Subject: Roll-out vacuum contactor for our 5 kV motor starters

We build starter cabinets for pump and fan motors. We need a three-pole vacuum contactor that rolls in and out of the cabinet on its own wheels, so that it is serviced on a bench. We would take about 400 a year. Aim for a works cost of US$4,500 without power fuses, with tooling paid back in two years.

The supply is 4,160 V, 60 Hz, in the 5 kV class with 60 kV impulse withstand. Motors draw up to 650 A continuously, in still air at 40 °C. A fault of 7.5 kA may flow until our fuses clear it. The unit makes its own 120 V control supply from the main supply, with 1 kVA to spare for our cabinet. It must close at 85% of control voltage when warm, open by itself if that voltage fails, and open within half a second of a stop. We expect 200,000 operations.

The cell is 800 mm wide, 700 deep and 950 high. The unit may weigh 95 kg without power fuses. It must fit these:

- two floor rails on 504 mm centres, whose centre line lies 450 from the cell's left wall;
- three flat load stabs at the rear, 50.8 wide and 6.35 thick, 127 apart and 127 above the floor, which may stand 2 mm high or low;
- an earth bar on the left, with an upright face 30 mm wide, 255 from the centre line and 87 above the floor;
- our three power fuses, with 76.2 mm ferrules and 8 kg each, which the unit carries and which are changed from the front;
- our seven-pin control plug, shell size 16S.

The isolating switch has its linkage on the right. It must be blocked whenever the main contacts are closed. Our electricians also want to operate the unit from an ordinary two-blade 120 V cord, with no chance of feeding high voltage backwards.

# The design

## What the cell and the motor ask

With 95 kg and three fuses, 119 kg rolls on four wheels. On an uneven floor two may carry it, at 119 × 9.81 / 2 = 580 N each. The atmosphere pushes each moving stem into its vacuum bottle with about 100 N, so the contacts want to close by themselves. A dead control supply must open them, so springs have to beat the air.

## Where the moving parts go

| Question | Taken | Alternative | Why it loses |
|---|---|---|---|
| Moving stems | on top | below | With the shunt at stab height, 127, washer, collar, insulator and rod need 2.5 + 8 + 47 + 66 = 123.5 mm, which leaves 3.5 over the floor |
| Magnet | low in front, turning a shaft | straight pull above the poles | The 107 mm between drive rods and top bar must become 124 of magnet and 90 of air; the unit grows from 840 to 947, which leaves 3 under the cell's roof |
| Holding closed | second winding | pickup winding alone | 12.6² × 8.4 Ω = 1,330 W, against 0.2² × 535 Ω = 21 W |
| Holding closed | second winding | mechanical latch | It stays closed when the supply fails |
| Sides | 3 mm folded sheet | 6 mm plate | About 9 kg more, on an estimated 84 kg |

The pole support is 464 wide between sheets 474 apart. The transformer therefore hangs outside the left sheet.

## Eight millimetres from five degrees

One shaft moves all three poles through an insulating crossbar. The poles stand 126 mm from its axis, so 5° gives 126 × sin 5° = 11 mm: 8 of gap and 3 that squeeze the overtravel springs. Self-locking nuts on the drive rods set each pole from above.

Two kickout springs act 56 mm below the shaft: 2 × 615 N × 0.056 = 69 N·m. Air, bellows and stem weight give about 135 × 3 × 0.126 = 51 N·m the other way. The magnet must beat the remaining 18, and friction.

The pickup winding gives 800 × 12.6 = 10,080 ampere-turns. Across two open gaps of 11.9 mm that makes 0.53 T, or 460 N on the 32 × 64 poles, and 62 N·m at 135 mm. I count on 50 after leakage, and on 28 when hot at 85% voltage. A small switch, the economizer, adds the holding winding just before the armature seats.

## 650 A from fuse to stab

Current runs through fuse clip, line terminal, foil shunt, bottle, load terminal and eight fingers a pole. The tightest bar section is the line terminal's foot, at its two bolt holes: (50.8 − 18) × 6.35 = 208 mm², or 3.1 A/mm². A finned sink under each load terminal sheds heat into the open cell.

The fingers rock on their heels, and follow a stab 2.5 mm high or low. The fuses slide down trays that slope 16°, so 22 N of each fuse's weight helps the hand. Flared ears lead the ferrule into its clip.

## Keeping 60 kV in its place

The main poles keep 90 mm through air to earthed metal, or have a solid wall between. Two glass-polyester barriers part the phases above, and two more flank them. Below, one moulding forms three cells, carries the bottles and holds the shaft's bearings. Building it from boards would need a sealed joint at every wall.

The primary fuses' holder has its underside 402 above the floor. From their front terminals, the way round its edge to the nearest bearing block, which sits on the earthed shaft's bush, is then 6 + √(28² + 80²) = 91 mm. With the holder 22 lower it would be 71.

## Earth, lock and control supply

The earth shoe has three fingers with 108 mm² together. At 7.5 kA, 69 A/mm² warms chromium copper by about 30 K a second.

A lever on the shaft's right end carries a block 202 mm out, which moves 202 × sin 5° = 17.6 mm as the unit closes. With gaps set at 7.6, the contacts already touch after 202 × 7.6 / 126 = 12.2 mm, so it must bar the isolating switch from 12 mm on.

The 2 kVA transformer runs at 4,160 / (4.44 × 60 × 5,600 × 0.00175 × 0.95) = 1.68 T. Its 120 V reaches only a socket, from which the unit's own plug feeds the controls. Moved to a test supply, that plug leaves the transformer dead.

## What 400 a year pays for

Two years are 800 units, so each $8,000 of tooling puts $10 on a unit. I spend it on mouldings that replace many joints, and cut sheet parts by laser.

| Pieces | Material | Process and what it asks |
|---|---|---|
| Side sheets, pan, rail, brackets | S235, some S355 | laser and brake; reliefs at bend ends |
| Pole support, crossbar | SMC, BMC | compression moulding; draft, filleted roots |
| Barriers, top and tie bars | GPO-3 | routed or sawn, drilled |
| Armature carrier | aluminium A356 | sand cast; about 2.5 mm of stock on milled faces |
| Shaft | C45 | square bar with turned journals |
| Magnet core and yoke | S235 | sawn bar, ground joints |
| Terminals, fingers | copper ETP | laser, silvered; terminals also bent |
| Power fuse clips, earth shoe | CuCr1Zr | laser and bend; springy and conductive |
| Bottle | alumina, Kovar, copper, stainless steel | brazed in one vacuum cycle |
| Drive insulators | epoxy | cast round their studs |
| Wheels, axles | 11SMnPb30 | turned |

Bought are the bushes, control relay, rectifier, terminal strip, fuse block, primary and control fuses, receptacle, socket, plug, blow-out magnets, getters, grommets and fasteners.

## Building from the pan up

1. Braze the bottles; add guides, shunts and insulators on the bench.
2. Bolt sinks, terminals and bottles into the pole support, seal the floor barrier, and set the unit on the pan.
3. Fit the stop bar, then the shaft with carrier, armature and crossbar.
4. Add economizer, magnet and kickout springs; the lever's screw loads them.
5. Fit interlocks and relay, sides with wheels, transformer, rail and side lever.
6. Add top bar, barriers, trays, line terminals and primary fuses.
7. Set gap, overtravel and economizer.

## Verdict against the brief

| Target | Verdict |
|---|---|
| 800 × 700 × 950 cell | met: 700 × 582 × 840, of which about 420 lie left of the rails' centre line |
| 95 kg | met: specified at 73; the pieces add up to an estimated 84, so the first unit is weighed |
| 650 A at 40 °C | to be tested; rated 720 A |
| 60 kV impulse; 7.5 kA | to be tested |
| 1 kVA to spare | transformer met, with 2 kVA; fuse not shown: 1 kVA draws 8.3 A, over the usual 80% of its 10 A for lasting loads, so a larger one has to be worked out with its wires and contacts; closing adds 120 V × 12.6 A = 1.5 kVA for about 0.1 s, and the dip in voltage is to be tested |
| Closes at 85%, warm | to be tested; estimate 74% |
| Opens when supply fails | to be tested; estimate 28% of voltage cold, 34% hot |
| Open within 0.5 s | to be tested; estimate 0.4 s |
| 200,000 operations | to be tested |
| Rails | met: wheel centres 503 apart |
| Stabs | met: 127 pitch and height, 2.5 mm high or low |
| Earth bar | met: shoe 30 wide at 87, pressed in by 3 |
| Power fuses | clips fit the ferrule, and the trays are open to the front for changing; force to slide them in to be tested |
| Isolating switch blocked | not shown: the linkage's place and stroke have to be asked of you, and the block fitted to them; then to be tested in the cell |
| Control plug, test cord | plug met; cord, which must be polarized, not met until a built-in ground-fault interrupter takes it; out of the cabinet, start and stop buttons are wired to the terminal strip |
| US$4,500 and payback | not costed; served by laser-cut sheet, one pole moulding, a sand casting and bought controls; pieces, labour and tooling must be priced before release |

I accept these weak spots, except that the slow opening and the test cord stay open:

- The drive bends under load. Of 11 mm, about 10.3 reach the outer poles, so gaps are set at 7.6 to 7.7 to keep at least 2.5 of overtravel.
- Opening is slow because flux dies away through the rectifier. The fuses must clear short circuits first. Whether they do, at every current that the bottles can't break, has to be worked out from your fuses' melting curve, which I still need, and from a breaking test.
- The economizer's blow-out works with one polarity, so its leads are marked.
- A test cord brings no earth; the control plug stays in, or an earth lead is added. As either can be forgotten, a ground-fault interrupter, which trips without an earth, must be built into the unit to take the cord, and the unit's own plug must fit no ordinary cord. Both add to the works cost; their types, places and leads have to be worked out.
- Changing a bottle means cutting and renewing the floor barrier's silicone.

The model that follows doesn't have the interrupter with its plug yet. I hold back its release for them, and for the answers, sums and prices still missing above.

design.py (build123d, millimetres) builds the pieces and their assembly, and ends with product, the parts list, where each made piece names the folder of its shop programs. Its other words: bodies: what moves as one, the first standing still; joins: how the copies of a body hold; joints: a tree, each at 0 in the pose drawn; stops: copies that meet at the end of a range; followers: pushed along until they touch; rolls: how it runs on the floor; springs: their two ends; order: each copy with the way it comes from, and how far; show: about six seconds of the product at work; along: threaded on before the wire is fixed; carries: the load of its use; yearly: how many are made in a year; spec: the ratings, loads, sizes and flows of such a product; drives: what moves each axis; tools: tool points with their payload; harnesses: wires and cables with their ends, holds and runs, cut to length; fills: oil, gas, sand, potting or vacuum in a vessel, not drawn. Part 1 of 7:

FILE: design.py
"""Roll-out three-pole vacuum contactor, 5 kV, 720 A, with its control transformer. It stands open."""

import math

from build123d import *


# Stock, and the inside radius that each thickness is bent to
THIN, THIN_R = 2.28, 2.4
SHEET, SHEET_R = 3.04, 3.2
STRIP, STRIP_R, STRONG_STRIP_R = 4.76, 5, 7
PLATE, PLATE_R = 6.35, 8
BUS, BUS_R, BUS_W, BUS_CORNER = 6.35, 8, 50.8, 6
BOARD = 3.2  # glass-polyester barrier sheet
FOLD = SHEET + SHEET_R  # from a sheet's outer corner to the end of its bend
RELIEF_W, RELIEF_D = 4, 2
DRAFT = 1  # of mouldings, in degrees
SHUT_OFF, SHUT_OFF_EDGE = 3.5, 0.3  # the lean of a moulded window's outer edges, and their chamfer at its floor
CLEAR = {3: 3.4, 4: 4.5, 5: 5.5, 6: 6.6, 8: 9, 10: 11, 12: 13.5}  # clearance holes, ISO 273 medium
THREAD_PITCH = {3: 0.5, 4: 0.7, 5: 0.8, 6: 1, 8: 1.25, 10: 1.5, 12: 1.75}
TAP_DRILL = {3: 2.5, 4: 3.3, 5: 4.2, 6: 5, 8: 6.8, 10: 8.5, 12: 10.2}

# Truck: x from the centre line, y from the front flanges, z from the floor
FRAME_X, FRAME_DEPTH, FRAME_BOTTOM, FRAME_TOP = 240, 488, 11, 427
INSIDE_X = FRAME_X - SHEET
FRONT_FLANGE_W, FRONT_FLANGE_TOP = 32, 376
TOP_FLANGE_W, TOP_FLANGE_Y = 26, (46, 432)
STANDOFF_SEAT_W, STANDOFF_SEAT_L = 30, 78  # the earthed seat stays outside the barriers
BOTTOM_FLANGE_W, BOTTOM_FLANGE_Y, BOTTOM_LUG_W, LUG_L = 24, (44, 470), 44, 28  # a lug stands out at each of the pan's bolts
WINDOW_Z, WINDOW_REAR, WINDOW_CORNER = (112, 254), 328, 12
RIGHT_WINDOW_FRONT, LEFT_WINDOW_FRONT = 182, 164
LIFTING_HOLES = [(34, 408, 22), (455, 408, 22)]  # y, z, diameter
RIGHT_SPARE_HOLES = [(294, 354, 20), (262, 293, 19), (354, 396, 6), (330, 376, 6), (354, 348, 6), (448, 376, 6), (472, 348, 6), (472, 396, 6), (347, 292, 5),
                     (468, 243, 6), (443, 222, 8), (451, 180, 35), (369, 180, 14), (358, 223, 14), (352, 244, 4), (152, 279, 10), (34, 288, 6), (128, 217, 19),
                     (115, 175, 16), (146, 120, 4), (146, 86, 4), (98, 104, 18), (439, 106, 4), (416, 180, 4)]
LEFT_SPARE_HOLES = [(51, 370, 7), (52, 284, 7), (27, 339, 7), (146, 341, 7), (171, 371, 8), (424, 361, 8), (52, 212, 6), (140, 212, 16), (238, 286, 25)]
FLANGE_SCREW_Z = 30

RAIL_X, RAIL_Z, RAIL_DEPTH, RAIL_NOSE_X = 228, (69, 154), 29, 192
RAIL_BOLT_X, RAIL_BOLT_Z = 216, (84, 140)
RAIL_PAIR, RAIL_PAIR_Z = 44.5, 125  # a pair of holes before each pole
RAIL_SPARE_HOLES = [(85, 87, 7), (38, 102, 4)]  # x each side, z, diameter
RAIL_SLOT_X, RAIL_SLOT_Y, RAIL_SLOT = 86, -16, (26, 5)

PAN_X, PAN_Y, PAN_TOP, PAN_FOOT, PAN_LUG_W = 224, (80, 410), 66, 17, 29  # it ends well before the cells' open rear
PAN_OPENING_X, PAN_OPENING_Y = 187, 277
PAN_BOLT_X, PAN_BOLT_Y = 207, (94, 245, 360)
PAN_NOTCH, PAN_WINDOWS = (76, 17), [((-35, 35), (172, 255)), ((62, 112), (128, 196))]  # for the terminal strip's wires; under the armature, and beside the coil
PAN_VENT, PAN_SKIRT_VENTS, PAN_SKIRT_VENT_H = ((62, 176), (210, 256)), [(125, 255), (285, 385)], 24  # they let cooling air in under coil and poles
PAN_GROMMETS, PAN_TIE = [(-68, 95), (106, 95)], (58, 92)  # the harness crosses under the pan
PAN_RIB_Y, PAN_RIB_H, PAN_RIB_CORNER = (113, 268), (40, 12), 5  # the faces between which the keels lie; the ribs' depth in the middle and at the ends
NUT_PLATE = (48, 9.53)
TIE_SLOT, TIE_BRIDGE = (6, 3), 12  # a pair of slots takes a cable tie

WHEEL_D, WHEEL_W, WHEEL_EDGE, WHEEL_Y = 63.5, 18, 1.5, (66, 408)
WHEEL_DISH, WHEEL_DISH_D = 4, (24, 54)
WHEEL_BUSH_D, WHEEL_BUSH_L = 16, 12  # ISO 3547, in an H7 bore
AXLE_D, AXLE_HEAD, AXLE_THREAD_L = 14, (17, 6), 15.5
SPACER_D, SPACER_BORE, SPACER_T = 24, 14.2, 2.5
AXLE_JOURNAL, AXLE_L, AXLE_RELIEF = AXLE_D - 0.1, SPACER_T + WHEEL_W - WHEEL_DISH + 0.3, (8, 2.5)

KEEPER_Y, KEEPER_Z, KEEPER_BAY = (7, 86), (324, 392), (62, 341, 370)  # takes the cabinet's latch; the bay's rear, floor and roof
KEEPER_LIP, KEEPER_TONGUE, KEEPER_BROW = 351, ((7, 38), 33), ((33, 56), 24)  # its two flanges: from, to, and how far they stand out
KEEPER_BOLTS, KEEPER_HOLE = [(19, 339), (74, 355)], (50, 383, 4)
SHOE_AT, SHOE_W, SHOE_T, SHOE_BOW, SHOE_BOLT_PITCH = (200, 87), 30, 4.76, 18, 20  # the wheels pass 8 under the cabinet's earth bar, which presses the shoe in by 3
SHOE_FOOT, SHOE_SOLE, SHOE_TOE = (-20, 26), (128, 146), (166, 6)  # y of its flat parts; y of its tip, and how far that stands off the sheet
SHOE_FINGERS, SHOE_SLIT, SHOE_SLIT_AT = 3, 3.6, 24  # each finger bears with 45 N; 8.7 kA warm their 108 mm2 by 41 K a second
STAY_BOLT, STAY_X, STAY_W, STAY_LEGS = (446, 292), 212, 30, (37, 32)
RATING_PLATE_AT, RATING_PLATE = (88, 335), (88, 48, 0.46)
BIG_GROMMET_AT, BIG_GROMMET = (50, 205), (54, 38, 70, 4)  # hole, bore, flange, its thickness
GROMMET = (20, 15, 25, 2)
PRIMARY_GROMMET_AT, SECONDARY_GROMMET_AT, NEUTRAL_BOND_AT = (208, 347), (130, 167), (82, 168)

# Poles
PITCH = 127
POLES = (-PITCH, 0, PITCH)
SHAFT_Y, SHAFT_Z, SWING = 224, 292, 5
POLE_ARM = 126  # from the shaft to the bottles: 5 degrees give the gap and 3 of overtravel
BOTTLE_Y, SEAT_Z, GAP = SHAFT_Y + POLE_ARM, 75, 8

# Pole support, from the middle bottle's axis and the terminals' seat
CELL_Y, CELL_TOP, CELL_FLOOR, CELL_SKIRT, CELL_SOLE = (-68, 110), 258, 10, 30, PAN_TOP - SEAT_Z
CELL_X, CELL_WALL, CELL_RIM, CELL_FILLET, CELL_DRAFT = 184, 5, 3.2, 4, 0.5  # side walls and partitions thin to their rim
FOOT_X, FOOT_Y, FOOT_T, FOOT_BOLT_X, FOOT_BOLT_Y = 216, (-64, 106), 12, 202, (-45, 40)
EAR_X, EAR_Y, EAR_TOP, EAR_ROOT = 232, (72, 80), 242, 13  # y of its flat seats; its thickness at the foot
EAR_SEAT_X, EAR_SEAT_PLAY, EAR_SEAT_R = 190, 2, 2
ROOT_FILLET, SOLE_FILLET = 3, 2  # at the roots of ears, feet and posts; under the feet, where the pan's opening leaves less room
POST_D, POST_WEB, POST_GUSSET, POST_SHOULDER, POST_INSERT_L = 24, 7, 36, 16, 32
FLOOR_SCREW_X, FLOOR_SCREW_Y, FLOOR_BOSS_D, FLOOR_THREAD_L = (PITCH / 2, 175), (-48, 90), 12, 14
# A pole loses 80 W, 27 of them between its contacts; with the sink under its terminal, the joints of both stems rise 60 K at most
SINK_T, SINK_Y, SINK_FIN_T, SINK_FINS = 3, (-38, 76), 2, [(34, 18), (42, 24)]  # each fin's x and height
FLOOR_SLEEVE = (30, 12.5, CELL_FLOOR - SINK_T)  # it centres the bottle's bolt, and takes its force off the moulding
# Shields carry the cells' walls on, round risers and load terminals, so that their ways through air are 90 or more; their y and z in the truck
SIDE_SHIELD = [(440, 80), (500, 80), (500, 490), (412, 490), (412, 466), (388, 466), (388, 400), (400, 380), (400, 300), (440, 260)]
PHASE_SHIELD = [(440, 80), (530, 80), (530, 190), (480, 240), (480, 380), (430, 430), (390, 430), (390, 385), (405, 370), (405, 320), (440, 290)]
PHASE_SHIELD_R = 4

# Vacuum bottle, from the load terminal's top face
BOTTLE_Z = SEAT_Z + BUS
STEM_D, STEM_FOOT, STEM_HEAD, SPIGOT = 24, (36, 6), (36, 3), (12, 2)
CAP_H, CAP_T, CAP_D, CAP_R, CAP_LIP, CAP_PLAY = 10, 0.91, 63, 1, 3, 0.4  # the lip centres the cap on the ceramic
CERAMIC_D, CERAMIC_BORE, CERAMIC_L, CERAMIC_EDGE = 76, 66, 96, 0.8
CONTACT_D, CONTACT_T, FIXED_STEM_L, MOVING_STEM_L = 42, 6, 38, 92
ARC_SHIELD_D, ARC_SHIELD_H, BELLOWS_SHIELD_D, BELLOWS_SHIELD_H, SHIELD_T = 60, 92, 48, 23, 0.91  # open, no metal of the two ends is nearer than the contacts
END_SHIELD_H, SHIELD_MOUTH, SHIELD_R, BRAZE_PLAY = 13, 52, 2, 0.1
BELLOWS_D, BELLOWS_BORE, BELLOWS_PLY, BELLOWS_FOLDS, BELLOWS_FREE = 41, 30, 0.12, 18, 60  # 6.7 N/mm, and slack near the middle of the stroke
BELLOWS_PILOT, COLLAR_FLANGE = (BELLOWS_BORE - BRAZE_PLAY, 3), (40, 1.5)
GUIDE_D, GUIDE_L, GUIDE_FLANGE, GUIDE_DRAFT, GUIDE_FLATS_L, GUIDE_RAMP = 28, 30, (48, 3), 0.5, 16, 3
GUIDE_SEAT_T, GUIDE_SCREW_CIRCLE, GUIDE_FILLET = STRIP, 39, 1  # the collar ends under the fillet at the root of the guide's flange
FIXED_THREAD_L, MOVING_THREAD_L, GUIDE_PLAY = 28, 19, 0.2  # the soft copper takes 40 N m on M12 and 20 N m on M10
STEM_FLATS, STEM_FLATS_L = 21, 45  # open, they run on 5.8 under the guide's, and the stem overshoots by 1.5; closed, 9 stand over the guide's screws for a spanner
CONTACT_WEAR, WEAR_LINE = 2, (0.5, 0.3)  # closed, the stem's wear line sinks to the guide when the contacts have lost so much
GETTER = (51, 43, 0.3)
BOTTLE_TOP = STEM_FOOT[1] + 2 * CAP_H + CERAMIC_L
COLLAR_Z, COLLAR_TOP = BOTTLE_TOP - CAP_T - SHIELD_T - COLLAR_FLANGE[1], COLLAR_FLANGE[1] + SHIELD_T + CAP_T + GUIDE_SEAT_T - GUIDE_FILLET - 0.2
GUIDE_Z = BOTTLE_TOP + GUIDE_SEAT_T
MOVING_STEM_Z = FIXED_STEM_L + 2 * CONTACT_T + GAP
BELLOWS_Z, STEM_STEP = MOVING_STEM_Z + STEM_HEAD[1] + SHIELD_T, STEM_HEAD[1] + SHIELD_T + BELLOWS_PILOT[1]
BELLOWS_L = COLLAR_Z - BELLOWS_Z
WEAR_LINE_Z = GUIDE_Z + GUIDE_FLANGE[1] + GAP + CONTACT_WEAR - MOVING_STEM_Z
STEM_TOP = BOTTLE_Z + MOVING_STEM_Z + MOVING_STEM_L

# Drive of each stem
SHUNT_FOIL, SHUNT_T, SHUNT_W, SHUNT_R = 0.2, 6, 50, 28
SHUNT_NOSE, SHUNT_HOLE, SHUNT_H, SHUNT_BOLT_Z = 20, 10.5, 95, 75
INSULATOR_D, INSULATOR_H, INSULATOR_SPIGOT, SHED_D, SHED_Z = 34, 47, (19.5, 5), 60, (14, 31)
STUD_HEAD, STUD_NECK, DRIVE_ROD_L, DRIVE_THREAD_Z, DRIVE_ROD_TIP = (16, 16), 9, 59, 33, (6, 7)
STUD_COLLAR, STUD_L, STUD_THREAD_Z = 8, 32, 12
OVERTRAVEL_D, OVERTRAVEL_WIRE, OVERTRAVEL_COILS, OVERTRAVEL_PRELOAD = 25.8, 2.8, 3, 7  # 17 N/mm: 120 N as fitted, 170 N closed; the air adds 100 N, and the bellows takes 30
ROCKER_D, ROCKER_BORE, ROCKER_TOP, ROCKER_CONE = 28, 10.5, 9, 18
ROCKER_SEAT_D, ROCKER_SEAT_BORE, ROCKER_SEAT_RIM, ROCKER_R = 32, 18, 2, 38  # the sphere's centre lies level with the shaft, so the rod is drawn straight
WELL_WASHER, WELL_WASHER_PLAY = 20, 0.4  # the seat slides, greased, on a steel washer for this thread

# Load terminals and finger clusters, for a flat stab 6.35 x 50.8
LOAD_NOSE, LOAD_BOLT_Y, LOAD_CRANK_Y, LOAD_RISE, LOAD_CRANK, LOAD_END = 26, 45, 72, 49, 60, 148
CLUSTER_Y, FINGER_X, FINGER_BACK, FINGER_H, FINGER_L = 135, (7.7, 14.3), 15, 17, (22, 62)
FINGER_SHOULDER, FINGER_NOSE_H = 16, 13  # its back slopes from the one to the other
FINGER_HEEL, FINGER_RELIEF, FINGER_LUG, FINGER_THROAT = 4, 1.5, (16, 22), (27, 36, 4)  # the cluster pitches on its heels, to a stab 2.5 high or low
FINGER_NOSE, FINGER_RAMP, FINGER_LEAD = (46, -1.1, 8), (10, 8), 40  # the ramp's length and angle, and the angle of the lead before it
LEAF_T, LEAF_R, LEAF_KNEE, LEAF_TIP, LEAF_TONGUE, LEAF_FREE = 0.91, 4, 24, 46, 5.2, 3  # each tongue adds about 10 N to its finger
SADDLE_W, SADDLE_X, SADDLE_LEG, SADDLE_PLAY = 24, 20, 17, 0.2  # the legs of a pair end 2.35 apart, so the spring always bears on the fingers
FINGER_SPRING_D, FINGER_SPRING_WIRE, FINGER_SPRING_L, FINGER_SPRING_FREE, FINGER_SPRING_COILS = 16, 2.5, 23, 30.5, 5

# Top bar, line terminals and fuse clips
STANDOFF_X, STANDOFF_PITCH, STANDOFF_H, STANDOFF_D = 223, 52, 41.3, 46
STANDOFF_SKIRT, STANDOFF_BEAD, STANDOFF_INSERT = (18, 22), (44, 25.5), (16, 14)
TOP_BAR_Y, TOP_BAR = 358, (476, 96, 25.4)
TOP_BAR_Z = FRAME_TOP + STANDOFF_H + TOP_BAR[2]
SLOPE = 16  # of the fuse trays
LINE_KNEE, LINE_RAMP, LINE_BOLT_Y, BUS_BOLT_X, LINE_THREAD_L = 12, 70, 33, 11, 17  # the bolts end in blind holes
LINE_PAD_W, CREEP_GROOVE = 37, (14, 4)  # a groove under each edge of a terminal gives 98 of creepage between phases
RISER_Y, RISER_L = 440, 204
# A twin-barrel motor fuse lies in each tray on its lower barrel, with its 3 in ferrule midway between the barrels
POWER_FERRULE, POWER_CLIP_GRIP, POWER_CLIP_L, POWER_CLIP_Z, POWER_CLIP_AT, POWER_CLIP_BOLTS = 76.2, 1.8, 50, 56, 42, 26
POWER_CLIP_T, POWER_CLIP_R = 3.42, 5  # 2.1 A a mm2 in the jaws, which bear with 90 N on each lower line and 125 N on each upper
POWER_CLIP_JAW, POWER_CLIP_RUN, POWER_CLIP_BELLY = (35, 25), 7, 27.5
POWER_CLIP_EAR, POWER_CLIP_EAR_L, POWER_CLIP_FLARE = (-4, 5.5), 18, 10  # an ear's edges from the line of contact toward the belly; the ears open to a bore of 81
FUSE_STOP_W, FUSE_STOP_H, FUSE_STOP_PLAY = 17, 36, 2

# Primary fuses of the transformer, 13/16 in ferrules
PRIMARY_X, PRIMARY_Z, PRIMARY_W, PRIMARY_Y = 104, 402, 28, (186, 428)  # so high, the front terminals keep 90 to the bearing blocks
SPANNER_WAY = 28  # is kept clear over each drive rod
PRIMARY_LINER_T = 1.6
PRIMARY_WEB_Y = (255, 318)
PRIMARY_FERRULE, PRIMARY_FUSE_L, PRIMARY_CLIP_Y = 20.6, 143, (213, 338)
PRIMARY_CLIP_L, PRIMARY_CLIP_Z, PRIMARY_CLIP_T, PRIMARY_CLIP_R, PRIMARY_CLIP_STOP = 16, 18.5, 0.76, 1.6, (5, 14.5)
PRIMARY_CLIP_JAW, PRIMARY_CLIP_RUN = (45, 25), 1.4
PRIMARY_TERMINAL_Y, PRIMARY_TAB_L = 195, 35
STRAP_SCREW_Y, STRAP_H, STRAP_BOLT = (396, 418), 34, (110, 22)
STRAP_Z = PRIMARY_Z + PRIMARY_LINER_T + STRIP

# Barriers and fuse trays
BARRIER_X, BARRIER_Z, BARRIER_FRONT = 210, (402, 840), -34
BARRIER_REAR = [(444, 402), (548, 520), (548, 624), (466, 840)]
BARRIER_SPARE_HOLE = (59, 498, 5)
ANGLE_Y, ANGLE_L, ANGLE_LEGS, ANGLE_PITCH = 170, 250, (22, 31), 196
ANGLE_RIVET_Z, ANGLE_SCREW_X, ANGLE_SCREW_PITCH, ANGLE_SPARE_HOLES = 18, 12, 178, (87, 23, 4)
INNER_X, INNER_FRONT, INNER_TOP = 68, 57, 778
INNER_REAR = [(412, 345), (500, 345), (522, 723), (490, 778)]
TIE_BAR_AT, TIE_BAR_W, TIE_BAR_T = (103, 556), 38, 15.88
TIE_BRACKET_W, TIE_BRACKET_LEG, TIE_BOLT_Z = 36, 38, -38
TIE_ROD_AT, TIE_ROD_D, TIE_ROD_THREAD_L = (491, 723), 16, 30
TRAY_X, TRAY_L, TRAY_LEGS, TRAY_HEEL, TRAY_SCREW_X, TRAY_BOLT_Z = 205, 263, (40, 88), 4, 20, (25, 65)
TRAY_PITCH = (TRAY_X + INNER_X + BOARD / 2) / 2
TRAY_REST = (TIE_BAR_AT[1] - TOP_BAR_Z) / math.sin(math.radians(SLOPE))  # from here on the trays lie in a sloping seat of the top bar
TRAY_SEAT_PLAY, TRAY_THREAD_L = 4.5, 14.5

# Shaft and what turns with it, from the shaft's axis
SQUARE, SQUARE_X, JOURNAL_D, JOURNAL_END = 25.4, 144, 20, 188
JOURNAL_PLAY, SHAFT_THREAD_L, SHAFT_FLATS_L = 0.05, 17, PLATE - 0.3
BLOCK_X, BLOCK_W, BLOCK_Y, BLOCK_H, BLOCK_BOLT_Z = 165, 38, (-21, 19), 72, 27
BUSH_D, BUSH_L, BUSH_FLANGE = 23, 21.5, (30, 1.5)
CLAMP_BOLT_X, CLAMP_HOLE, ARM_THREAD_L = (-33, 0, 33), 8.4, 12
CARRIER_X, CARRIER_FRONT, CARRIER_FLANGE_TOP, CARRIER_ARM_X = 125, -29, 23, (45, 80)
CARRIER_PAD_X, CARRIER_TOP = 58, 34  # the crossbar stands on this pad
CARRIER_SEAT_Y, CARRIER_BEAM_Z, CARRIER_WEB_Z, CARRIER_BOTTOM = 34, -7, -85, -200
CARRIER_WINDOW = (54, (-180, -102))  # the armature bridges it
CARRIER_STOCK, CARRIER_DRAFT, CARRIER_HOOK, CARRIER_SLOT, CARRIER_COUNTERBORE = 2.5, 1.5, -6, SQUARE + 0.2, (15, 7)
CARRIER_PARTING, CARRIER_CAST_TOP, CARRIER_SEAT_Z, CARRIER_FACE_Z = CARRIER_SEAT_Y + CARRIER_STOCK, CARRIER_TOP + CARRIER_STOCK + 1, -80, -94
CROSSBAR_X, CROSSBAR_Y, CROSSBAR_TOP, CROSSBAR_WALL, CROSSBAR_NOSE = 181, (-19, 160), 83, 7, -44
CROSSBAR_BOX, CROSSBAR_RIB, CROSSBAR_CHEEK = (38, 53), 18, 11  # rear and underside of the pocketed beam
CROSSBAR_FILLET, CROSSBAR_CORNER = 3, 4  # at the roots of ribs, wells and feet, and in the upright corners between them
CROSSBAR_POCKET_R, CROSSBAR_EDGE = 2, 1  # at the pockets' floors; in narrow places
WELL_D, WELL_WALL, WELL_Z, WELL_HOLE, WELL_HOLE_LEAD = 56, 7, (27, 37), 18, 1.2  # the hole is centred on its rod at half stroke
INSERT_D, INSERT_L, INSERT_BOSS_D, CROSSBAR_FOOT, CROSSBAR_FOOT_X, CROSSBAR_CORE = 12, 22, 24, 9, 52, 6
CROSSBAR_TOE = 8  # a toe beside each cored rib props the beam's front against the closed poles
MAGNET_ARM, POLE_FACE_Y = 135, -1
ARMATURE, ARMATURE_PLATE, ARMATURE_BOLTS = (112, 18.7, 80), 19.05, (80, 46)  # its face is ground
RESIDUAL_GAP, RESIDUAL_SEAT, RESIDUAL_SHANK, RESIDUAL_PRESS = 0.1, (20, 3), (8, 12), 0.04  # bronze pins keep the armature off the core
ARMATURE_BACK = POLE_FACE_Y + RESIDUAL_GAP + ARMATURE[1]
YOKE_Z, YOKE_W, YOKE_X, YOKE_TAB_Y, YOKE_TAB_TOP, YOKE_BOLT_X = -189, 22, 126, -31, -125, 60
LEVER_X, LEVER_ANGLE, LEVER_W, LEVER_HEAD, LEVER_L, LEVER_TAPER = 243, 38, 34, 18, 210, 180
LEVER_BLOCK, LEVER_BLOCK_AT, LEVER_SPARE_HOLE = (12.7, 22, 27), 202, (169, 5)
LEVER_BOLTS, CRANK_L, CRANK_FLATS, CRANK_PLAY = (94, 128), 140, 14, 0.05
ARM_X, ARM_W, ARM_KNEE, ARM_ANGLE, ARM_PAD_AT, ARM_PAD = -97, 22, -16, 34, 50, (20, 1.2)
ARM_L, ARM_DROP, ARM_TIP = 90, 152, 11  # its slant; the economizer's plunger under the shaft
ARM_DOWEL, ARM_DOWEL_AT, ARM_DOWEL_DEPTH = (3, 10), (6, 8), 6  # two stand across the screw from each other, and keep the arm from swivelling
ARM_DOWEL_PLAY, ARM_SLOT_PLAY = 0.03, 0.6  # in the arm, the lower one stands in a reamed hole, and the upper one in a slot that points at it
ARM_RELIEF = (2.2, 28)  # the tail's outer edge is cut back so deep and so long, and passes the plunger's neck by 3

# Armature stop
STOP_Z, STOP_W, STOP_X, STOP_BOLT_X = 154, 44, 200, 218
STOP_PAD = (24, 32)  # one before each partition of the pole support
STOP_SLOTS, STOP_SLOT_W = [(-150, -82), (-45, 45), (82, 150)], 24  # they lighten it beside the pads
STOP_BOND, PAN_BOND = (-STOP_X, 305, STOP_Z), (-STOP_X, 215, PAN_TOP)  # the ends of its earth wire
CARRIER_BACK = POLE_ARM + CELL_Y[0] - 2 * PLATE

# Magnet, from the middle of its pole faces
CORE_X, CORE_H, CORE_LEG, CORE_L, CORE_YOKE = 52, 64, 32, 93, 28
CORE_BOLT_Z, LEG_SCREW_Z, COIL_SCREW_Z, CORE_THREAD_L = 22, 10, 17, 15
COIL_X, COIL_Z, COIL_L, COIL_WALL, COIL_BOSS_D, COIL_DRAFT = 71, (-78, 51), 58, 3, 12, 0.5
WINDING_EYE, WINDING_BUILD, WINDING_L = (38, 70), 10, 52
COIL_FILLET, WINDING_EDGE = 1.5, 1.2  # the windings' edges are chamfered, and clear the fillets on the shell's floor
PICKUP_TURNS, PICKUP_WIRE, HOLDING_TURNS, HOLDING_WIRE, HOLDING_AMPS = 800, 0.71, 6200, 0.25, 0.2  # 8.4 and 527 ohms cold, on a mean turn of 242
COIL_TERMINAL_X, COIL_TERMINAL_Z, COIL_TERMINAL = 62, (-58, -70), (7, 13)
RECTIFIER, RECTIFIER_Z = (19, 7, 19), -62
LEG_X = CORE_X - CORE_LEG / 2

# Kickout springs and their lever, from its front face and the top of the pan
KICKOUT_LEVER_Y, KICKOUT_LEVER_X, KICKOUT_LEVER_Z, TONGUE_Z = 102, 55, (73, 185), 45
FLANK_Y, FLANK_Z, FLANK_EAR = (29, 53, 45), (127, 146), (8, 55)  # its rear edge from the foot up, the ends of its slope, and the ear's front and foot
LEVER_SLOT_AT, LEVER_SLOT, FLANK_SPARE_HOLES = (34.5, 100), (31, 14), [(34, 154, 8), (33, 178, 4)]
LOADING_Z, LOADING_HOLE, LOCKING_AT, LOCKING_HOLE = 132, 11, (18.5, 65), 11
DOUBLER_W, DOUBLER_Z = 84, (120, 180)
KICKOUT_X, KICKOUT_Z, KICKOUT_D, KICKOUT_WIRE, KICKOUT_COILS, KICKOUT_FREE = 26, 236, 34, 5.5, 16, 165  # 25 N/mm: 615 N each as fitted, 740 N closed
SPRING_SPIGOT_FLANGE, SPRING_SPIGOT_NOSE = (30, 3), (22, 12)
SPRING_SEAT_H, SPRING_SEAT_BOLT_X, SPRING_SEAT_THREAD_L = 40, 62, 20
KICKOUT_Y = KICKOUT_LEVER_Y + SHEET + PLATE + SPRING_SPIGOT_FLANGE[1]
KICKOUT_L = SHAFT_Y + CARRIER_SEAT_Y - SPRING_SPIGOT_FLANGE[1] - KICKOUT_Y

# Magnet bracket, from the same face: two cheeks inside the lever's flanks, welded to a sole and a cross bar
CHEEK_X, CHEEK_Z, CHEEK_STEP, CHEEK_CROWN, CHEEK_NOSE = 45, (5, 146), 7, 42, (2, 60)  # its inner face; its edge clears the lever's bend
CHEEK_TIE_HOLE = (11, 21, 5)
SOLE_Y, SOLE_T, SOLE_HOLE, SOLE_BOLT_X, SOLE_BOLT_Y = (-1.5, 56), 12.7, 10, 29, (21, 44)  # the holes let the magnet settle on its armature
SOLE_WINDOW = 26
CROSS_BAR = (25.4, 15.88)
YOKE_SHIM = 0.46  # picked to suit the welded bracket
MAGNET_YOKE_X = CHEEK_X - YOKE_SHIM

# Control parts
TERMINAL_PLATE, TERMINAL_PLATE_NOTCH = (104, 51), (44, 4)
TERMINAL_PLATE_SCREW, TERMINAL_PLATE_THREAD_L = (36, 7.5), 9
STRIP_Z, STRIP_SIZE, STRIP_EAR, STRIP_DECK, STRIP_THREAD_L, STRIP_SCREW_X, STRIP_PITCH = 25, (86, 24, 14), 6, 9, 7, 38, 12
SOCKET_AT, SOCKET_D, SOCKET_SCREW_Z, PLUG_D, PLUG_L = (45, 168), 34, 25, 40, 54
BLADE_T, BLADE_W, BLADE_L, BLADE_PITCH, BLADE_PLAY = 1.5, (6.35, 7.9), 16, 12.7, 0.6  # NEMA 1-15, polarized
FUSE_BLOCK_AT, FUSE_BLOCK, FUSE_BLOCK_PITCH, FUSE_BLOCK_SCREW_Y = (62, 112), (64, 44, 22), 24, 14
FUSE_AXIS, FUSE_WELL, FUSE_COVER_L = 14, (27, 7), 44  # the wells take the wires: their y and bore
CONTROL_FUSE = (10.3, 38)  # cartridge 10 x 38
RECEPTACLE_FLANGE, RECEPTACLE_SCREWS, RECEPTACLE_NOSE, RECEPTACLE_TAIL = (32.5, 3.2), 24.6, (25.4, 19), (22.2, 11)  # MS3102, shell 16S, thread 1-20 UNEF
RECEPTACLE_INSERT, RECEPTACLE_CONTACTS = (16.7, 20.6), (9.5, 1.6)  # the groove round its insert; its contacts' circle and bore
RECEPTACLE_AT, RECEPTACLE_POST_W, RECEPTACLE_FOOT, RECEPTACLE_FOOT_BOLT, RECEPTACLE_BOND_Z = (194, 82, 178), 42, 32, (11, 17), (40, 66)
RELAY_AT, RELAY, RELAY_FLANGE, RELAY_SCREW_PITCH = (201, 160), (34.5, 48, 26.4), (16, 68.6, 2.5), 59.6
RELAY_TAB_X, RELAY_COIL_Y, RELAY_CONTACT_Y = 7.6, -16, (2, 16)

# Auxiliary interlocks, 600 V 10 A, each with one double-break contact that makes; from the mouth where the slider leaves the case
AUX_X, AUX_Y, AUX_Z, AUX_TRAVEL = 157.5, 178, 152, 13
AUX_OUTLINE = [(0, 41, 4), (0, -46, 4), (-28, -46, 8), (-51, -24, 8), (-60, 13, 8), (-23, 46, 8)]
AUX_FIN, AUX_FIN_HOLE, AUX_WINDOW, AUX_WINDOW_AT = (-39, 78, 5), (-37, 62), (50, 5), (-30, 2)
AUX_FLAG = [(-39, 8, 2), (-20, 20, 2), (-10, 0, 2), (-33, -17, 2)]
AUX_MOUTH, AUX_FLOOR, AUX_FACE, AUX_WALL, AUX_PLAY, AUX_DRAFT = -5.5, 9, 17.5, 3, 0.2, 0.5  # x of the case's open side, its floor and its face
AUX_ROOM = [(-AUX_WALL, 38.5, 2), (-AUX_WALL, -43, 2), (-27, -43, 5), (-48, -22.5, 5), (-56.5, 12, 5), (-27, 38.5, 2)]
AUX_SCREWS, AUX_LID_SCREW, AUX_BOSS_D, AUX_INSERT = [(-7, -39), (-26, -39)], (-19, 38), 11, (6, 13)
AUX_GUIDE_Y, AUX_CHANNEL_Y, AUX_STUD_AT = -15, -45, (-11, 26)
AUX_BRACKET_L, AUX_BRACKET_TOP, AUX_FOOT, AUX_FOOT_SCREWS = 78, 126, 27, (-52, -12)
SWITCH_SETTING = 4  # slots in their feet set the interlocks and the economizer by so much
SLIDER_Y, SLIDER_H, SLIDER_STEM, SLIDER_PEG_Y, SLIDER_PEG_D = (-31.5, -3.3), 16, 8, -22, 5
BRIDGE_Y, BRIDGE_L, BRIDGE_EAR, BRIDGE_GAP, BRIDGE_WINDOW = -19, 34, 2.5, 8, 7.5
CONTACT_STRIP_T, CONTACT_STRIP_W, CONTACT_STRIP_R, TIP, TIP_Z = 1.52, 9, 1.6, (6, 1.5), 13.5
AUX_SPRING_D, AUX_SPRING_WIRE, AUX_POCKET = 10, 0.8, 10.6
BRIDGE_SPRING_L, BRIDGE_SPRING_FREE, BRIDGE_SPRING_COILS = 11, 13.5, 4  # 3 N as fitted, 8 N closed
RETURN_SPRING_Y, RETURN_SPRING_L, RETURN_SPRING_FREE, RETURN_SPRING_COILS = -51.5, 24, 30, 8  # 3.5 N at rest, 10 N pressed
AUX_BACK = AUX_MOUTH - BOARD
SLIDER_X, FLAG_X = (AUX_MOUTH + AUX_PLAY, AUX_FLOOR - AUX_PLAY), (AUX_FACE - 1 - BOARD, AUX_FACE - 1)
CONTACT_ARM_Y = BRIDGE_Y - 2 * TIP[1] - BRIDGE_GAP

# Economizer: a double-break contact with blow-out magnets and two vented chutes; from the nose of its plunger, which the arm holds in
ECONOMIZER_MOUTH, ECONOMIZER_FLOOR, ECONOMIZER_FACE, ECONOMIZER_Y, ECONOMIZER_H = -4.2, 7.2, 14, (4, 66), 46
ECONOMIZER_TRAVEL, ECONOMIZER_WIPE = 14.5, 12  # the arm lets it out 13.6: it is set to part late in the overtravel, with the armature 1.4 off, and each break opens 1.6
ECONOMIZER_SCREWS, ECONOMIZER_POCKET = [(15, -15), (15, 15)], 7.4
ECONOMIZER_CHAMBER, ECONOMIZER_VENT, ECONOMIZER_THROAT = (28, 36), 4, 2  # the chamber's front and height, and the width and length of each chute's mouth
PLUNGER_H, PLUNGER_STEM, PLUNGER_SPARE = 11.4, 6, 2  # it can be pushed in so much further
PLUNGER_NOTCH, PLUNGER_NECK, PLUNGER_PIN, PLUNGER_EYE = STRIP + 1.5, 3.2, (3, 12), 9  # the arm runs between nose and pin, and tears open tips that stick
ECONOMIZER_BRIDGE_Y, ECONOMIZER_BRIDGE_L, ECONOMIZER_TIP_Z, ECONOMIZER_SEAT_Y = 35, 26.6, 9.8, 62
ECONOMIZER_SPRING, ECONOMIZER_SPRING_L, ECONOMIZER_SPRING_FREE, ECONOMIZER_SPRING_COILS = (7, 0.6), 11, 29, 10  # 7.7 N as fitted
TAB_T, TAB_R, TAB_W, TAB_L, TAB_Z = 0.76, 0.8, 6.3, 8, 15  # quick-connect tabs 6.3 x 0.8
BLOWOUT = (10, 5)
ECONOMIZER_POST_Y, ECONOMIZER_FOOT, ECONOMIZER_FOOT_BOLT_Y, ECONOMIZER_TIE = (162, 204), 27, (179, 194), (183, 98)
ECONOMIZER_POST_HEAD = [(214, 200, 10), (214, 218, 10), (176, 248, 15), (162, 230, 15)]
ECONOMIZER_BACK, TAB_Y = ECONOMIZER_MOUTH - BOARD, ECONOMIZER_BRIDGE_Y + CONTACT_STRIP_T + 2 * TIP[1]

# Control transformer, 4,160 to 120 V, 2 kVA, from the middle of its coil
TRANSFORMER_AT = (-335, 63, 311)
TRANSFORMER_VA, PRIMARY_VOLTS, CONTROL_VOLTS, HZ = 2000, 4160, 120, 60
PRIMARY_TURNS, PRIMARY_WIRE, SECONDARY_TURNS, SECONDARY_STRIP = 5600, 0.5, 166, (4, 1.8)  # in 32 and 6 layers; 3% more turns for the drop under load
C_CORE_W, C_CORE_BUILD, C_CORE_WINDOW, C_CORE_R = 70, 25, (56, 150), 6
LAYERS = (0.5, 2, 12, 6, 20.5, 5)  # at the corners: play, former, secondary, barrier, primary, outer wrap
COIL_SWELL = 30  # the outermost turns leave each corner at this angle, and bow out over the flats
TRANSFORMER_COIL_H, COIL_EDGE = 138, 4.5
COIL_PACKER_W = 50
SECONDARY_H, WINDING_BARRIER_H, PRIMARY_H = 122, 130, 98  # the barrier runs 16 past each end of the primary, in cast resin
CLAMP_Y, CLAMP_REACH, CLAMP_FOOT_Y, CLAMP_FOOT_Z = (22, 97), 56, (-59, 97), 64
CLAMP_LIP, CLAMP_LIP_Z, CLAMP_TIE_Y = 15, [(30, 68), (76, 92)], (30, 85)
CLAMP_BOLT_Y, CLAMP_BOLT_Z, CLAMP_ROD_AT = (-33, 87), 76, (47, 63)
C_CORE_TOP = C_CORE_WINDOW[1] / 2 + C_CORE_BUILD
PRIMARY_LEAD_PITCH, SECONDARY_LEAD_PITCH = 30, 13
PRIMARY_LEAD, SECONDARY_LEAD = sum(LAYERS[:4]) + LAYERS[4] / 2, sum(LAYERS[:2]) + LAYERS[2] / 2  # from the core
PRIMARY_LEADS = [(-C_CORE_W / 2 - (PRIMARY_LEAD + d) * math.sqrt(0.5), -C_CORE_BUILD / 2 - (PRIMARY_LEAD - d) * math.sqrt(0.5)) for d in (-PRIMARY_LEAD_PITCH / 2, PRIMARY_LEAD_PITCH / 2)]
SECONDARY_LEADS = [(5 - C_CORE_W / 2 + k * SECONDARY_LEAD_PITCH, -C_CORE_BUILD / 2 - SECONDARY_LEAD) for k in (0, 1)]
NEUTRAL_LEAD, LEAD_D = (C_CORE_W / 2 + SECONDARY_LEAD, 0), {"primary": 5, "secondary": 6.3, "neutral": 3.8}

HEX = {4: (7, 2.8, 3.2), 5: (8, 3.5, 4.7), 6: (10, 4, 5.2), 8: (13, 5.3, 6.8), 10: (16, 6.4, 8.4), 12: (18, 7.5, 10.8)}  # across flats, head, nut
WASHER = {4: (4.3, 9, 0.8), 5: (5.3, 10, 1), 6: (6.4, 12, 1.6), 8: (8.4, 16, 1.6), 10: (10.5, 20, 2), 12: (13, 24, 2.5), 20: (21, 37, 3)}
CONICAL_WASHER = {6: (6.4, 14, 1.5), 8: (8.4, 18, 2), 10: (10.5, 23, 2.5), 12: (13, 29, 3)}  # DIN 6796, pressed flat
PAN_HEAD = {3: (5.6, 2.4), 4: (8, 3.1), 5: (9.5, 3.7), 6: (12, 4.6)}
CAP_HEAD = {5: (8.5, 5, 4), 8: (13, 8, 6)}  # diameter, height, key
LOCK_WASHER = {3: (3.1, 6.2, 0.8), 4: (4.1, 7.6, 0.9), 5: (5.1, 9.2, 1.2), 6: (6.1, 11.8, 1.6), 8: (8.1, 14.8, 2), 10: (10.2, 18.1, 2.2)}  # DIN 127 B, pressed flat
TOOTH_WASHER, STOP_NUT = {5: (5.3, 10, 1), 6: (6.4, 11, 1), 8: (8.4, 15, 1.2)}, {8: 9.5, 10: 11.4}
WELD_NUT = {4: (9, 3.5, 6, 0.65), 5: (10, 4, 7, 0.7), 6: (11, 5, 8, 0.75)}  # DIN 929: across flats, height, its pilot and the pilot's length
NUT_HOLE = {thread: pilot for thread, (_, _, pilot, _) in WELD_NUT.items()}
BLIND_RIVET_D = 4  # body diameter
BLIND_RIVET_GRIP = BOARD + THIN  # stack that it is drawn set in
BLIND_RIVET_HEAD = 8.4  # head diameter
BLIND_RIVET_RIM = 0.59  # thickness of the head's rim, over the sheet
BLIND_RIVET_CROWN = 1.7  # height of the head over the sheet
BLIND_RIVET_SINK = 0.0  # depth of the 120 degree countersink, 0 for a dome head
BLIND_RIVET_BULB = 5.8  # diameter of the set blind end
BLIND_RIVET_MANDREL = 2.45  # mandrel diameter
FLAT_HEAD = 2.24  # of a countersunk screw, in threads

INSULATOR_Z = STEM_TOP + SHUNT_T + CONICAL_WASHER[10][2] + STUD_COLLAR
OVERTRAVEL_L = SHAFT_Z + WELL_Z[0] - INSULATOR_Z - INSULATOR_H

RIGHT, LEFT, REAR, FRONT, UP, DOWN = (1, 0, 0), (-1, 0, 0), (0, 1, 0), (0, -1, 0), (0, 0, 1), (0, 0, -1)
SIDES = (-1, 1)
ARMATURE_BOLT_POINTS = [(s * ARMATURE_BOLTS[0] / 2, t * ARMATURE_BOLTS[1] / 2 - MAGNET_ARM) for s in SIDES for t in SIDES]
COIL_TERMINAL_POINTS = [(s * COIL_TERMINAL_X, 0, z) for s in SIDES for z in COIL_TERMINAL_Z]
AUX_FOOT_POINTS = [(s * AUX_X + AUX_BACK - AUX_FOOT + 10, AUX_Y + y) for s in SIDES for y in AUX_FOOT_SCREWS]
AUX_INSERT_POINTS = [(AUX_MOUTH, *at) for at in (*AUX_SCREWS, AUX_LID_SCREW)]
AUX_STUDS = [(AUX_STUD_AT[0], s * AUX_STUD_AT[1]) for s in SIDES]
RECEPTACLE_SCREW_POINTS = [(x, z) for x in (-RECEPTACLE_SCREWS / 2, RECEPTACLE_SCREWS / 2) for z in (-RECEPTACLE_SCREWS / 2, RECEPTACLE_SCREWS / 2)]
RECEPTACLE_FOOT_POINTS = [(RECEPTACLE_AT[0] + s * RECEPTACLE_FOOT_BOLT[0], RECEPTACLE_AT[1] + RECEPTACLE_FOOT_BOLT[1]) for s in SIDES]
SOLE_BOLT_POINTS = [(s * SOLE_BOLT_X, y) for s in SIDES for y in SOLE_BOLT_Y]
TRAY_SCREWS_X = [s * INNER_X + t * (BOARD / 2 + TRAY_SCREW_X) for s in SIDES for t in SIDES], [s * (TRAY_X - TRAY_SCREW_X) for s in SIDES]  # inner, outer
STRIP_WAYS = [[(k * STRIP_PITCH, s * STRIP_SIZE[1] / 4, STRIP_DECK) for k in range(-2, 3)] for s in SIDES]  # lower row, upper row
ECONOMIZER_INSERT_POINTS = [(ECONOMIZER_MOUTH, *at) for at in ECONOMIZER_SCREWS]
BLOWOUT_POINTS = [(ECONOMIZER_FACE - BLOWOUT[1], ECONOMIZER_BRIDGE_Y + 1, s * (ECONOMIZER_TIP_Z + TIP[0] / 2)) for s in SIDES]
PLUNGER_PIN_AT = (ECONOMIZER_MOUTH + AUX_PLAY, -PLUNGER_NOTCH - PLUNGER_PIN[0] / 2, 0)
ECONOMIZER_POST_X = ARM_X - ARM_W / 2 + ECONOMIZER_BACK
ECONOMIZER_FOOT_POINTS = [(ECONOMIZER_POST_X - ECONOMIZER_FOOT + 10, y) for y in ECONOMIZER_FOOT_BOLT_Y]
RELAY_SCREW_POINTS = [(RELAY_AT[0], RELAY_AT[1] + s * RELAY_SCREW_PITCH / 2) for s in SIDES]
PAN_NUTS = {4: RELAY_SCREW_POINTS, 5: AUX_FOOT_POINTS + ECONOMIZER_FOOT_POINTS + RECEPTACLE_FOOT_POINTS + [PAN_BOND[:2]],
            6: [(s * FOOT_BOLT_X, BOTTLE_Y + y) for s in SIDES for y in FOOT_BOLT_Y]}
FUSE_BLOCK_SCREWS = [(FUSE_BLOCK_AT[0] + s * FUSE_BLOCK_SCREW_Y, FUSE_BLOCK_AT[1]) for s in SIDES]
SHOE_BOLTS = [(SHOE_AT[0] + s * SHOE_BOLT_PITCH / 2, SHOE_AT[1]) for s in SIDES]
TRANSFORMER_BOLTS = [(TRANSFORMER_AT[1] + y, TRANSFORMER_AT[2] + s * CLAMP_BOLT_Z) for y in CLAMP_BOLT_Y for s in SIDES]
POST_POINTS = [(s * BLOCK_X, BLOCK_Y[1] - POLE_ARM, SHAFT_Z - SEAT_Z + t * BLOCK_BOLT_Z) for s in SIDES for t in SIDES]
ARM_DOWEL_POINTS = [(s * ARM_DOWEL_AT[0], s * ARM_DOWEL_AT[1]) for s in SIDES]
ARM_SLOT_ANGLE = math.degrees(math.atan(ARM_DOWEL_AT[1] / ARM_DOWEL_AT[0]))
FLOOR_SCREW_POINTS = [(s * x, y) for s in SIDES for x in FLOOR_SCREW_X for y in FLOOR_SCREW_Y]
GUIDE_SCREW_POINTS = [(place.position.X, place.position.Y) for place in PolarLocations(GUIDE_SCREW_CIRCLE / 2, 3, 90)]

EAR_SEATS = [(STOP_BOLT_X, STOP_Z - SEAT_Z, STOP_W), (STAY_X, STAY_BOLT[1] - SEAT_Z, STAY_W)]  # the bolt's x and z, and the width of what it holds
ON_FLOOR = (Align.CENTER, Align.CENTER, Align.MIN)


def sin(degrees):
    return math.sin(math.radians(degrees))


def cos(degrees):
    return math.cos(math.radians(degrees))


def tan(degrees):
    return math.tan(math.radians(degrees))


def outline(corners):
    """A flat face through corners (u, v), or (u, v, radius) where they are rounded."""
    points, turns, edges = [Vector(c[0], c[1]) for c in corners], [], []
    for k, (corner, point) in enumerate(zip(corners, points)):
        radius = corner[2] if len(corner) > 2 else 0
        back, on = (points[k - 1] - point).normalized(), (points[(k + 1) % len(points)] - point).normalized()
        half = back.get_angle(on) / 2
        run = radius * cos(half) / sin(half) if radius else 0
        turns.append((point + back * run, point + (back + on).normalized() * (radius / sin(half) - radius) if radius else None, point + on * run))
    for (start, middle, end), (following, _, _) in zip(turns, turns[1:] + turns[:1]):
        if middle is not None:
            edges.append(Edge.make_three_point_arc(start, middle, end))
        if (following - end).length > 1e-6:
            edges.append(Edge.make_line(end, following))
    face = Face(Wire(edges))
    return face if face.normal_at().Z > 0 else -face


def folded(path, thickness, radius):
    """The corners of a bent strip's section: path runs along one face, with the metal on its left; a point may carry its own inside radius."""
    points = [Vector(p[0], p[1]) for p in path]
    ways = [(b - a).normalized() for a, b in zip(points, points[1:])]
    lefts = [Vector(-way.Y, way.X) for way in ways]
    near, far = [], []
    for k, point in enumerate(points):
        before, after = lefts[max(k - 1, 0)], lefts[min(k, len(lefts) - 1)]
        across = point + (before + after) * (thickness / (1 + before.dot(after)))
        turn, inside = before.cross(after).Z, path[k][2] if len(path[k]) > 2 else radius
        radii = (0, 0) if abs(turn) < 1e-9 else (inside + thickness, inside) if turn > 0 else (inside, inside + thickness)
        near.append((point.X, point.Y, radii[0]))
        far.append((across.X, across.Y, radii[1]))
    return near + far[::-1]


def rectangle(u, v, radius=0):
    """The corners of a rectangle from u[0] to u[1] and v[0] to v[1]."""
    return [(u[0], v[0], radius), (u[1], v[0], radius), (u[1], v[1], radius), (u[0], v[1], radius)]


def about(size, middle=0):
    return middle - size / 2, middle + size / 2


def along_x(corners, x, mode=Mode.ADD):
    """Extrudes a sketch in y, z from x[0] to x[1]."""
    extrude(Plane.YZ.offset(x[0]) * outline(corners), amount=x[1] - x[0], dir=RIGHT, mode=mode)


def along_y(corners, y, mode=Mode.ADD):
    """Extrudes a sketch in x, z from y[0] to y[1]."""
    extrude(Plane.XZ.offset(-y[0]) * outline(corners), amount=y[1] - y[0], dir=REAR, mode=mode)


def along_z(corners, z, mode=Mode.ADD):
    """Extrudes a sketch in x, y from z[0] to z[1]."""
    extrude(Plane.XY.offset(z[0]) * outline(corners), amount=z[1] - z[0], dir=UP, mode=mode)


def drafted(plane, corners, span, draft, mode):
    face = plane.offset(span[0]) * outline(corners)
    extrude(face if span[1] > span[0] else -face, amount=abs(span[1] - span[0]), taper=draft, mode=mode)


def drafted_x(corners, x, draft=DRAFT, mode=Mode.ADD):
    """Extrudes a sketch in y, z from x[0], narrowing toward x[1]."""
    drafted(Plane.YZ, corners, x, draft, mode)


def drafted_y(corners, y, draft=DRAFT, mode=Mode.ADD):
    """Extrudes a sketch in x, z from y[0], narrowing toward y[1]."""
    drafted(Plane.XZ, corners, (-y[0], -y[1]), draft, mode)


def drafted_z(corners, z, draft=DRAFT, mode=Mode.ADD):
    """Extrudes a sketch in x, y from z[0], narrowing toward z[1]."""
    drafted(Plane.XY, corners, z, draft, mode)


def turned(corners, mode=Mode.ADD):
    """Revolves a sketch in radius, z about z."""
    revolve(Plane.XZ * outline(corners), Axis.Z, mode=mode)


def facing(point, way):
    """A place at the point whose z points that way."""
    return Plane(origin=point, z_dir=way).location


def bosses(diameter, length, way, points, mode=Mode.ADD):
    with Locations(*[facing(point, way) for point in points]):
        Cylinder(diameter / 2, length, align=ON_FLOOR, mode=mode)


def drafted_bosses(diameter, length, way, points, draft=DRAFT, mode=Mode.ADD):
    """They have this diameter at the points, and grow from there; with a negative draft they narrow."""
    with Locations(*[facing(point, way) for point in points]):
        Cone(diameter / 2, diameter / 2 + length * tan(draft), length, align=ON_FLOOR, mode=mode)


def holes(diameter, depth, way, points):
    bosses(diameter, depth, way, points, Mode.SUBTRACT)


def countersunk(thread, depth, way, points):
    holes(CLEAR[thread], depth, way, points)
    with Locations(*[facing(point, way) for point in points]):
        Cone(FLAT_HEAD * thread / 2, thread / 2, (FLAT_HEAD - 1) * thread / 2, align=ON_FLOOR, mode=Mode.SUBTRACT)


def blind_thread(thread, length):
    """The room of a tapped hole along z: the tap drill goes two pitches deeper and ends in its point."""
    core, floor = TAP_DRILL[thread] / 2, length + 2 * THREAD_PITCH[thread]
    with BuildPart() as room:
        turned([(0, 0), (thread / 2, 0), (thread / 2, length), (core, length), (core, floor), (0, floor + 0.6 * core)])
    return room.part


def tapped(thread, length, way, points):
    with Locations(*[facing(point, way) for point in points]):
        add(blind_thread(thread, length), mode=Mode.SUBTRACT)


def reamed(diameter, depth, way, points):
    """Blind holes that end in the drill's point."""
    holes(diameter, depth, way, points)
    with Locations(*[facing(point, way) * Pos(0, 0, depth) for point in points]):
        Cone(diameter / 2, 0, 0.3 * diameter, align=ON_FLOOR, mode=Mode.SUBTRACT)


def tie_slots(place, thickness=SHEET):
    """Two slots through the sheet under this place, for a tie round a bundle that runs along its x."""
    with Locations(*[place * Pos(0, y, 0) for y in about(TIE_BRIDGE)]):
        Box(TIE_SLOT[0], max(TIE_SLOT[1], round(thickness)), thickness, align=(Align.CENTER, Align.CENTER, Align.MAX), mode=Mode.SUBTRACT)


def setting_slots(points, z):
    """Slots along y for the M5 bolts in a switch's foot."""
    for x, y in points:
        along_z(rectangle(about(CLEAR[5], x), about(CLEAR[5] + SWITCH_SETTING, y), CLEAR[5] / 2), z, Mode.SUBTRACT)


def round_ends(strip, thickness, width, radius):
    """Rounds the corners at both ends of a strip."""
    ends = strip.faces().filter_by(lambda face: math.isclose(face.area, thickness * width, rel_tol=1e-4))
    fillet(ends.edges().filter_by(lambda edge: math.isclose(edge.length, thickness, rel_tol=1e-4)), radius)


def inside_corners(part, where=lambda middle: True):
    """The edges at which two faces of the part meet in a hollow corner; where picks them by their middles."""
    normals = {}
    for face in part.faces():
        for edge in face.edges().filter_by(lambda edge: edge.length > 0.01 and where(edge @ 0.5)):
            normals.setdefault(edge, []).append(face.normal_at(edge @ 0.5))
    return [edge for edge, pair in normals.items() if pair[0].get_angle(pair[-1]) > 30 and part.solid().is_inside(edge @ 0.5 + (pair[0] - pair[-1]) * 0.05)]


def sunk(drafted_along, corners, span, radius, mode=Mode.SUBTRACT):
    """A moulded pocket from its mouth at span[0], with a fillet round its floor."""
    axis = {drafted_y: Axis.Y, drafted_z: Axis.Z}[drafted_along]
    with BuildPart() as room:
        drafted_along(corners, span)
        fillet(room.faces().sort_by(axis)[0 if span[0] > span[1] else -1].edges(), radius)
    add(room.part, mode=mode)


def cove(corner, s, radius, y):
    """A fillet from y[0] to y[1] in the corner at this x and z, where a drafted wall hangs from a level face; the face lies on its side s."""
    x, z = corner
    run = radius * tan(45 - DRAFT / 2)
    foot = z - run * cos(DRAFT)
    along_y([(x + s * run, z + 1), (x + s * run, z), (x, z, radius), (x - s * run * sin(DRAFT), foot), (x - s, foot), (x - s, z + 1)], y)


def flare(edges, x):
    """Room across the mouth of a window in a side wall, from its floor at x[0] to the parting at x[1]; it chamfers the edges at these y and z on a taper, so that they lean."""
    one, other = map(Vector, edges)
    along = (other - one).normalized() * SHUT_OFF_EDGE
    across = 2 * along.rotate(Axis.Z, 90)
    corners = one - along, one + along - across, other - along - across, other + along, other - along + across, one + along + across
    drafted_x([(corner.X, corner.Y) for corner in corners], x, -SHUT_OFF)


def hexagon_chamfer(flats, z, way):
    """Radius and z at both ends of the chamfer that takes the corners off a hexagon's face; the hexagon lies that way from it."""
    corner = flats / 2 / cos(30)
    return [(flats / 2 - 0.1, z), (corner + 0.1, z + way * (corner - flats / 2) * 0.8)]


def hexagon(flats, z):
    """A hexagon about z with its corners chamfered at both ends."""
    corner = flats / 2 / cos(30)
    with BuildPart() as head:
        along_z([(corner * cos(60 * k), corner * sin(60 * k)) for k in range(6)], z)
        turned([(0, z[0]), *hexagon_chamfer(flats, z[0], 1), *hexagon_chamfer(flats, z[1], -1)[::-1], (0, z[1])], Mode.INTERSECT)
    return head.part


def make_tube(outside, bore, length):
    """A washer, a spacer, or the room that a coil spring or a bellows takes."""
    with BuildPart() as tube:
        turned(rectangle((bore / 2, outside / 2), (0, length)))
    return tube.part
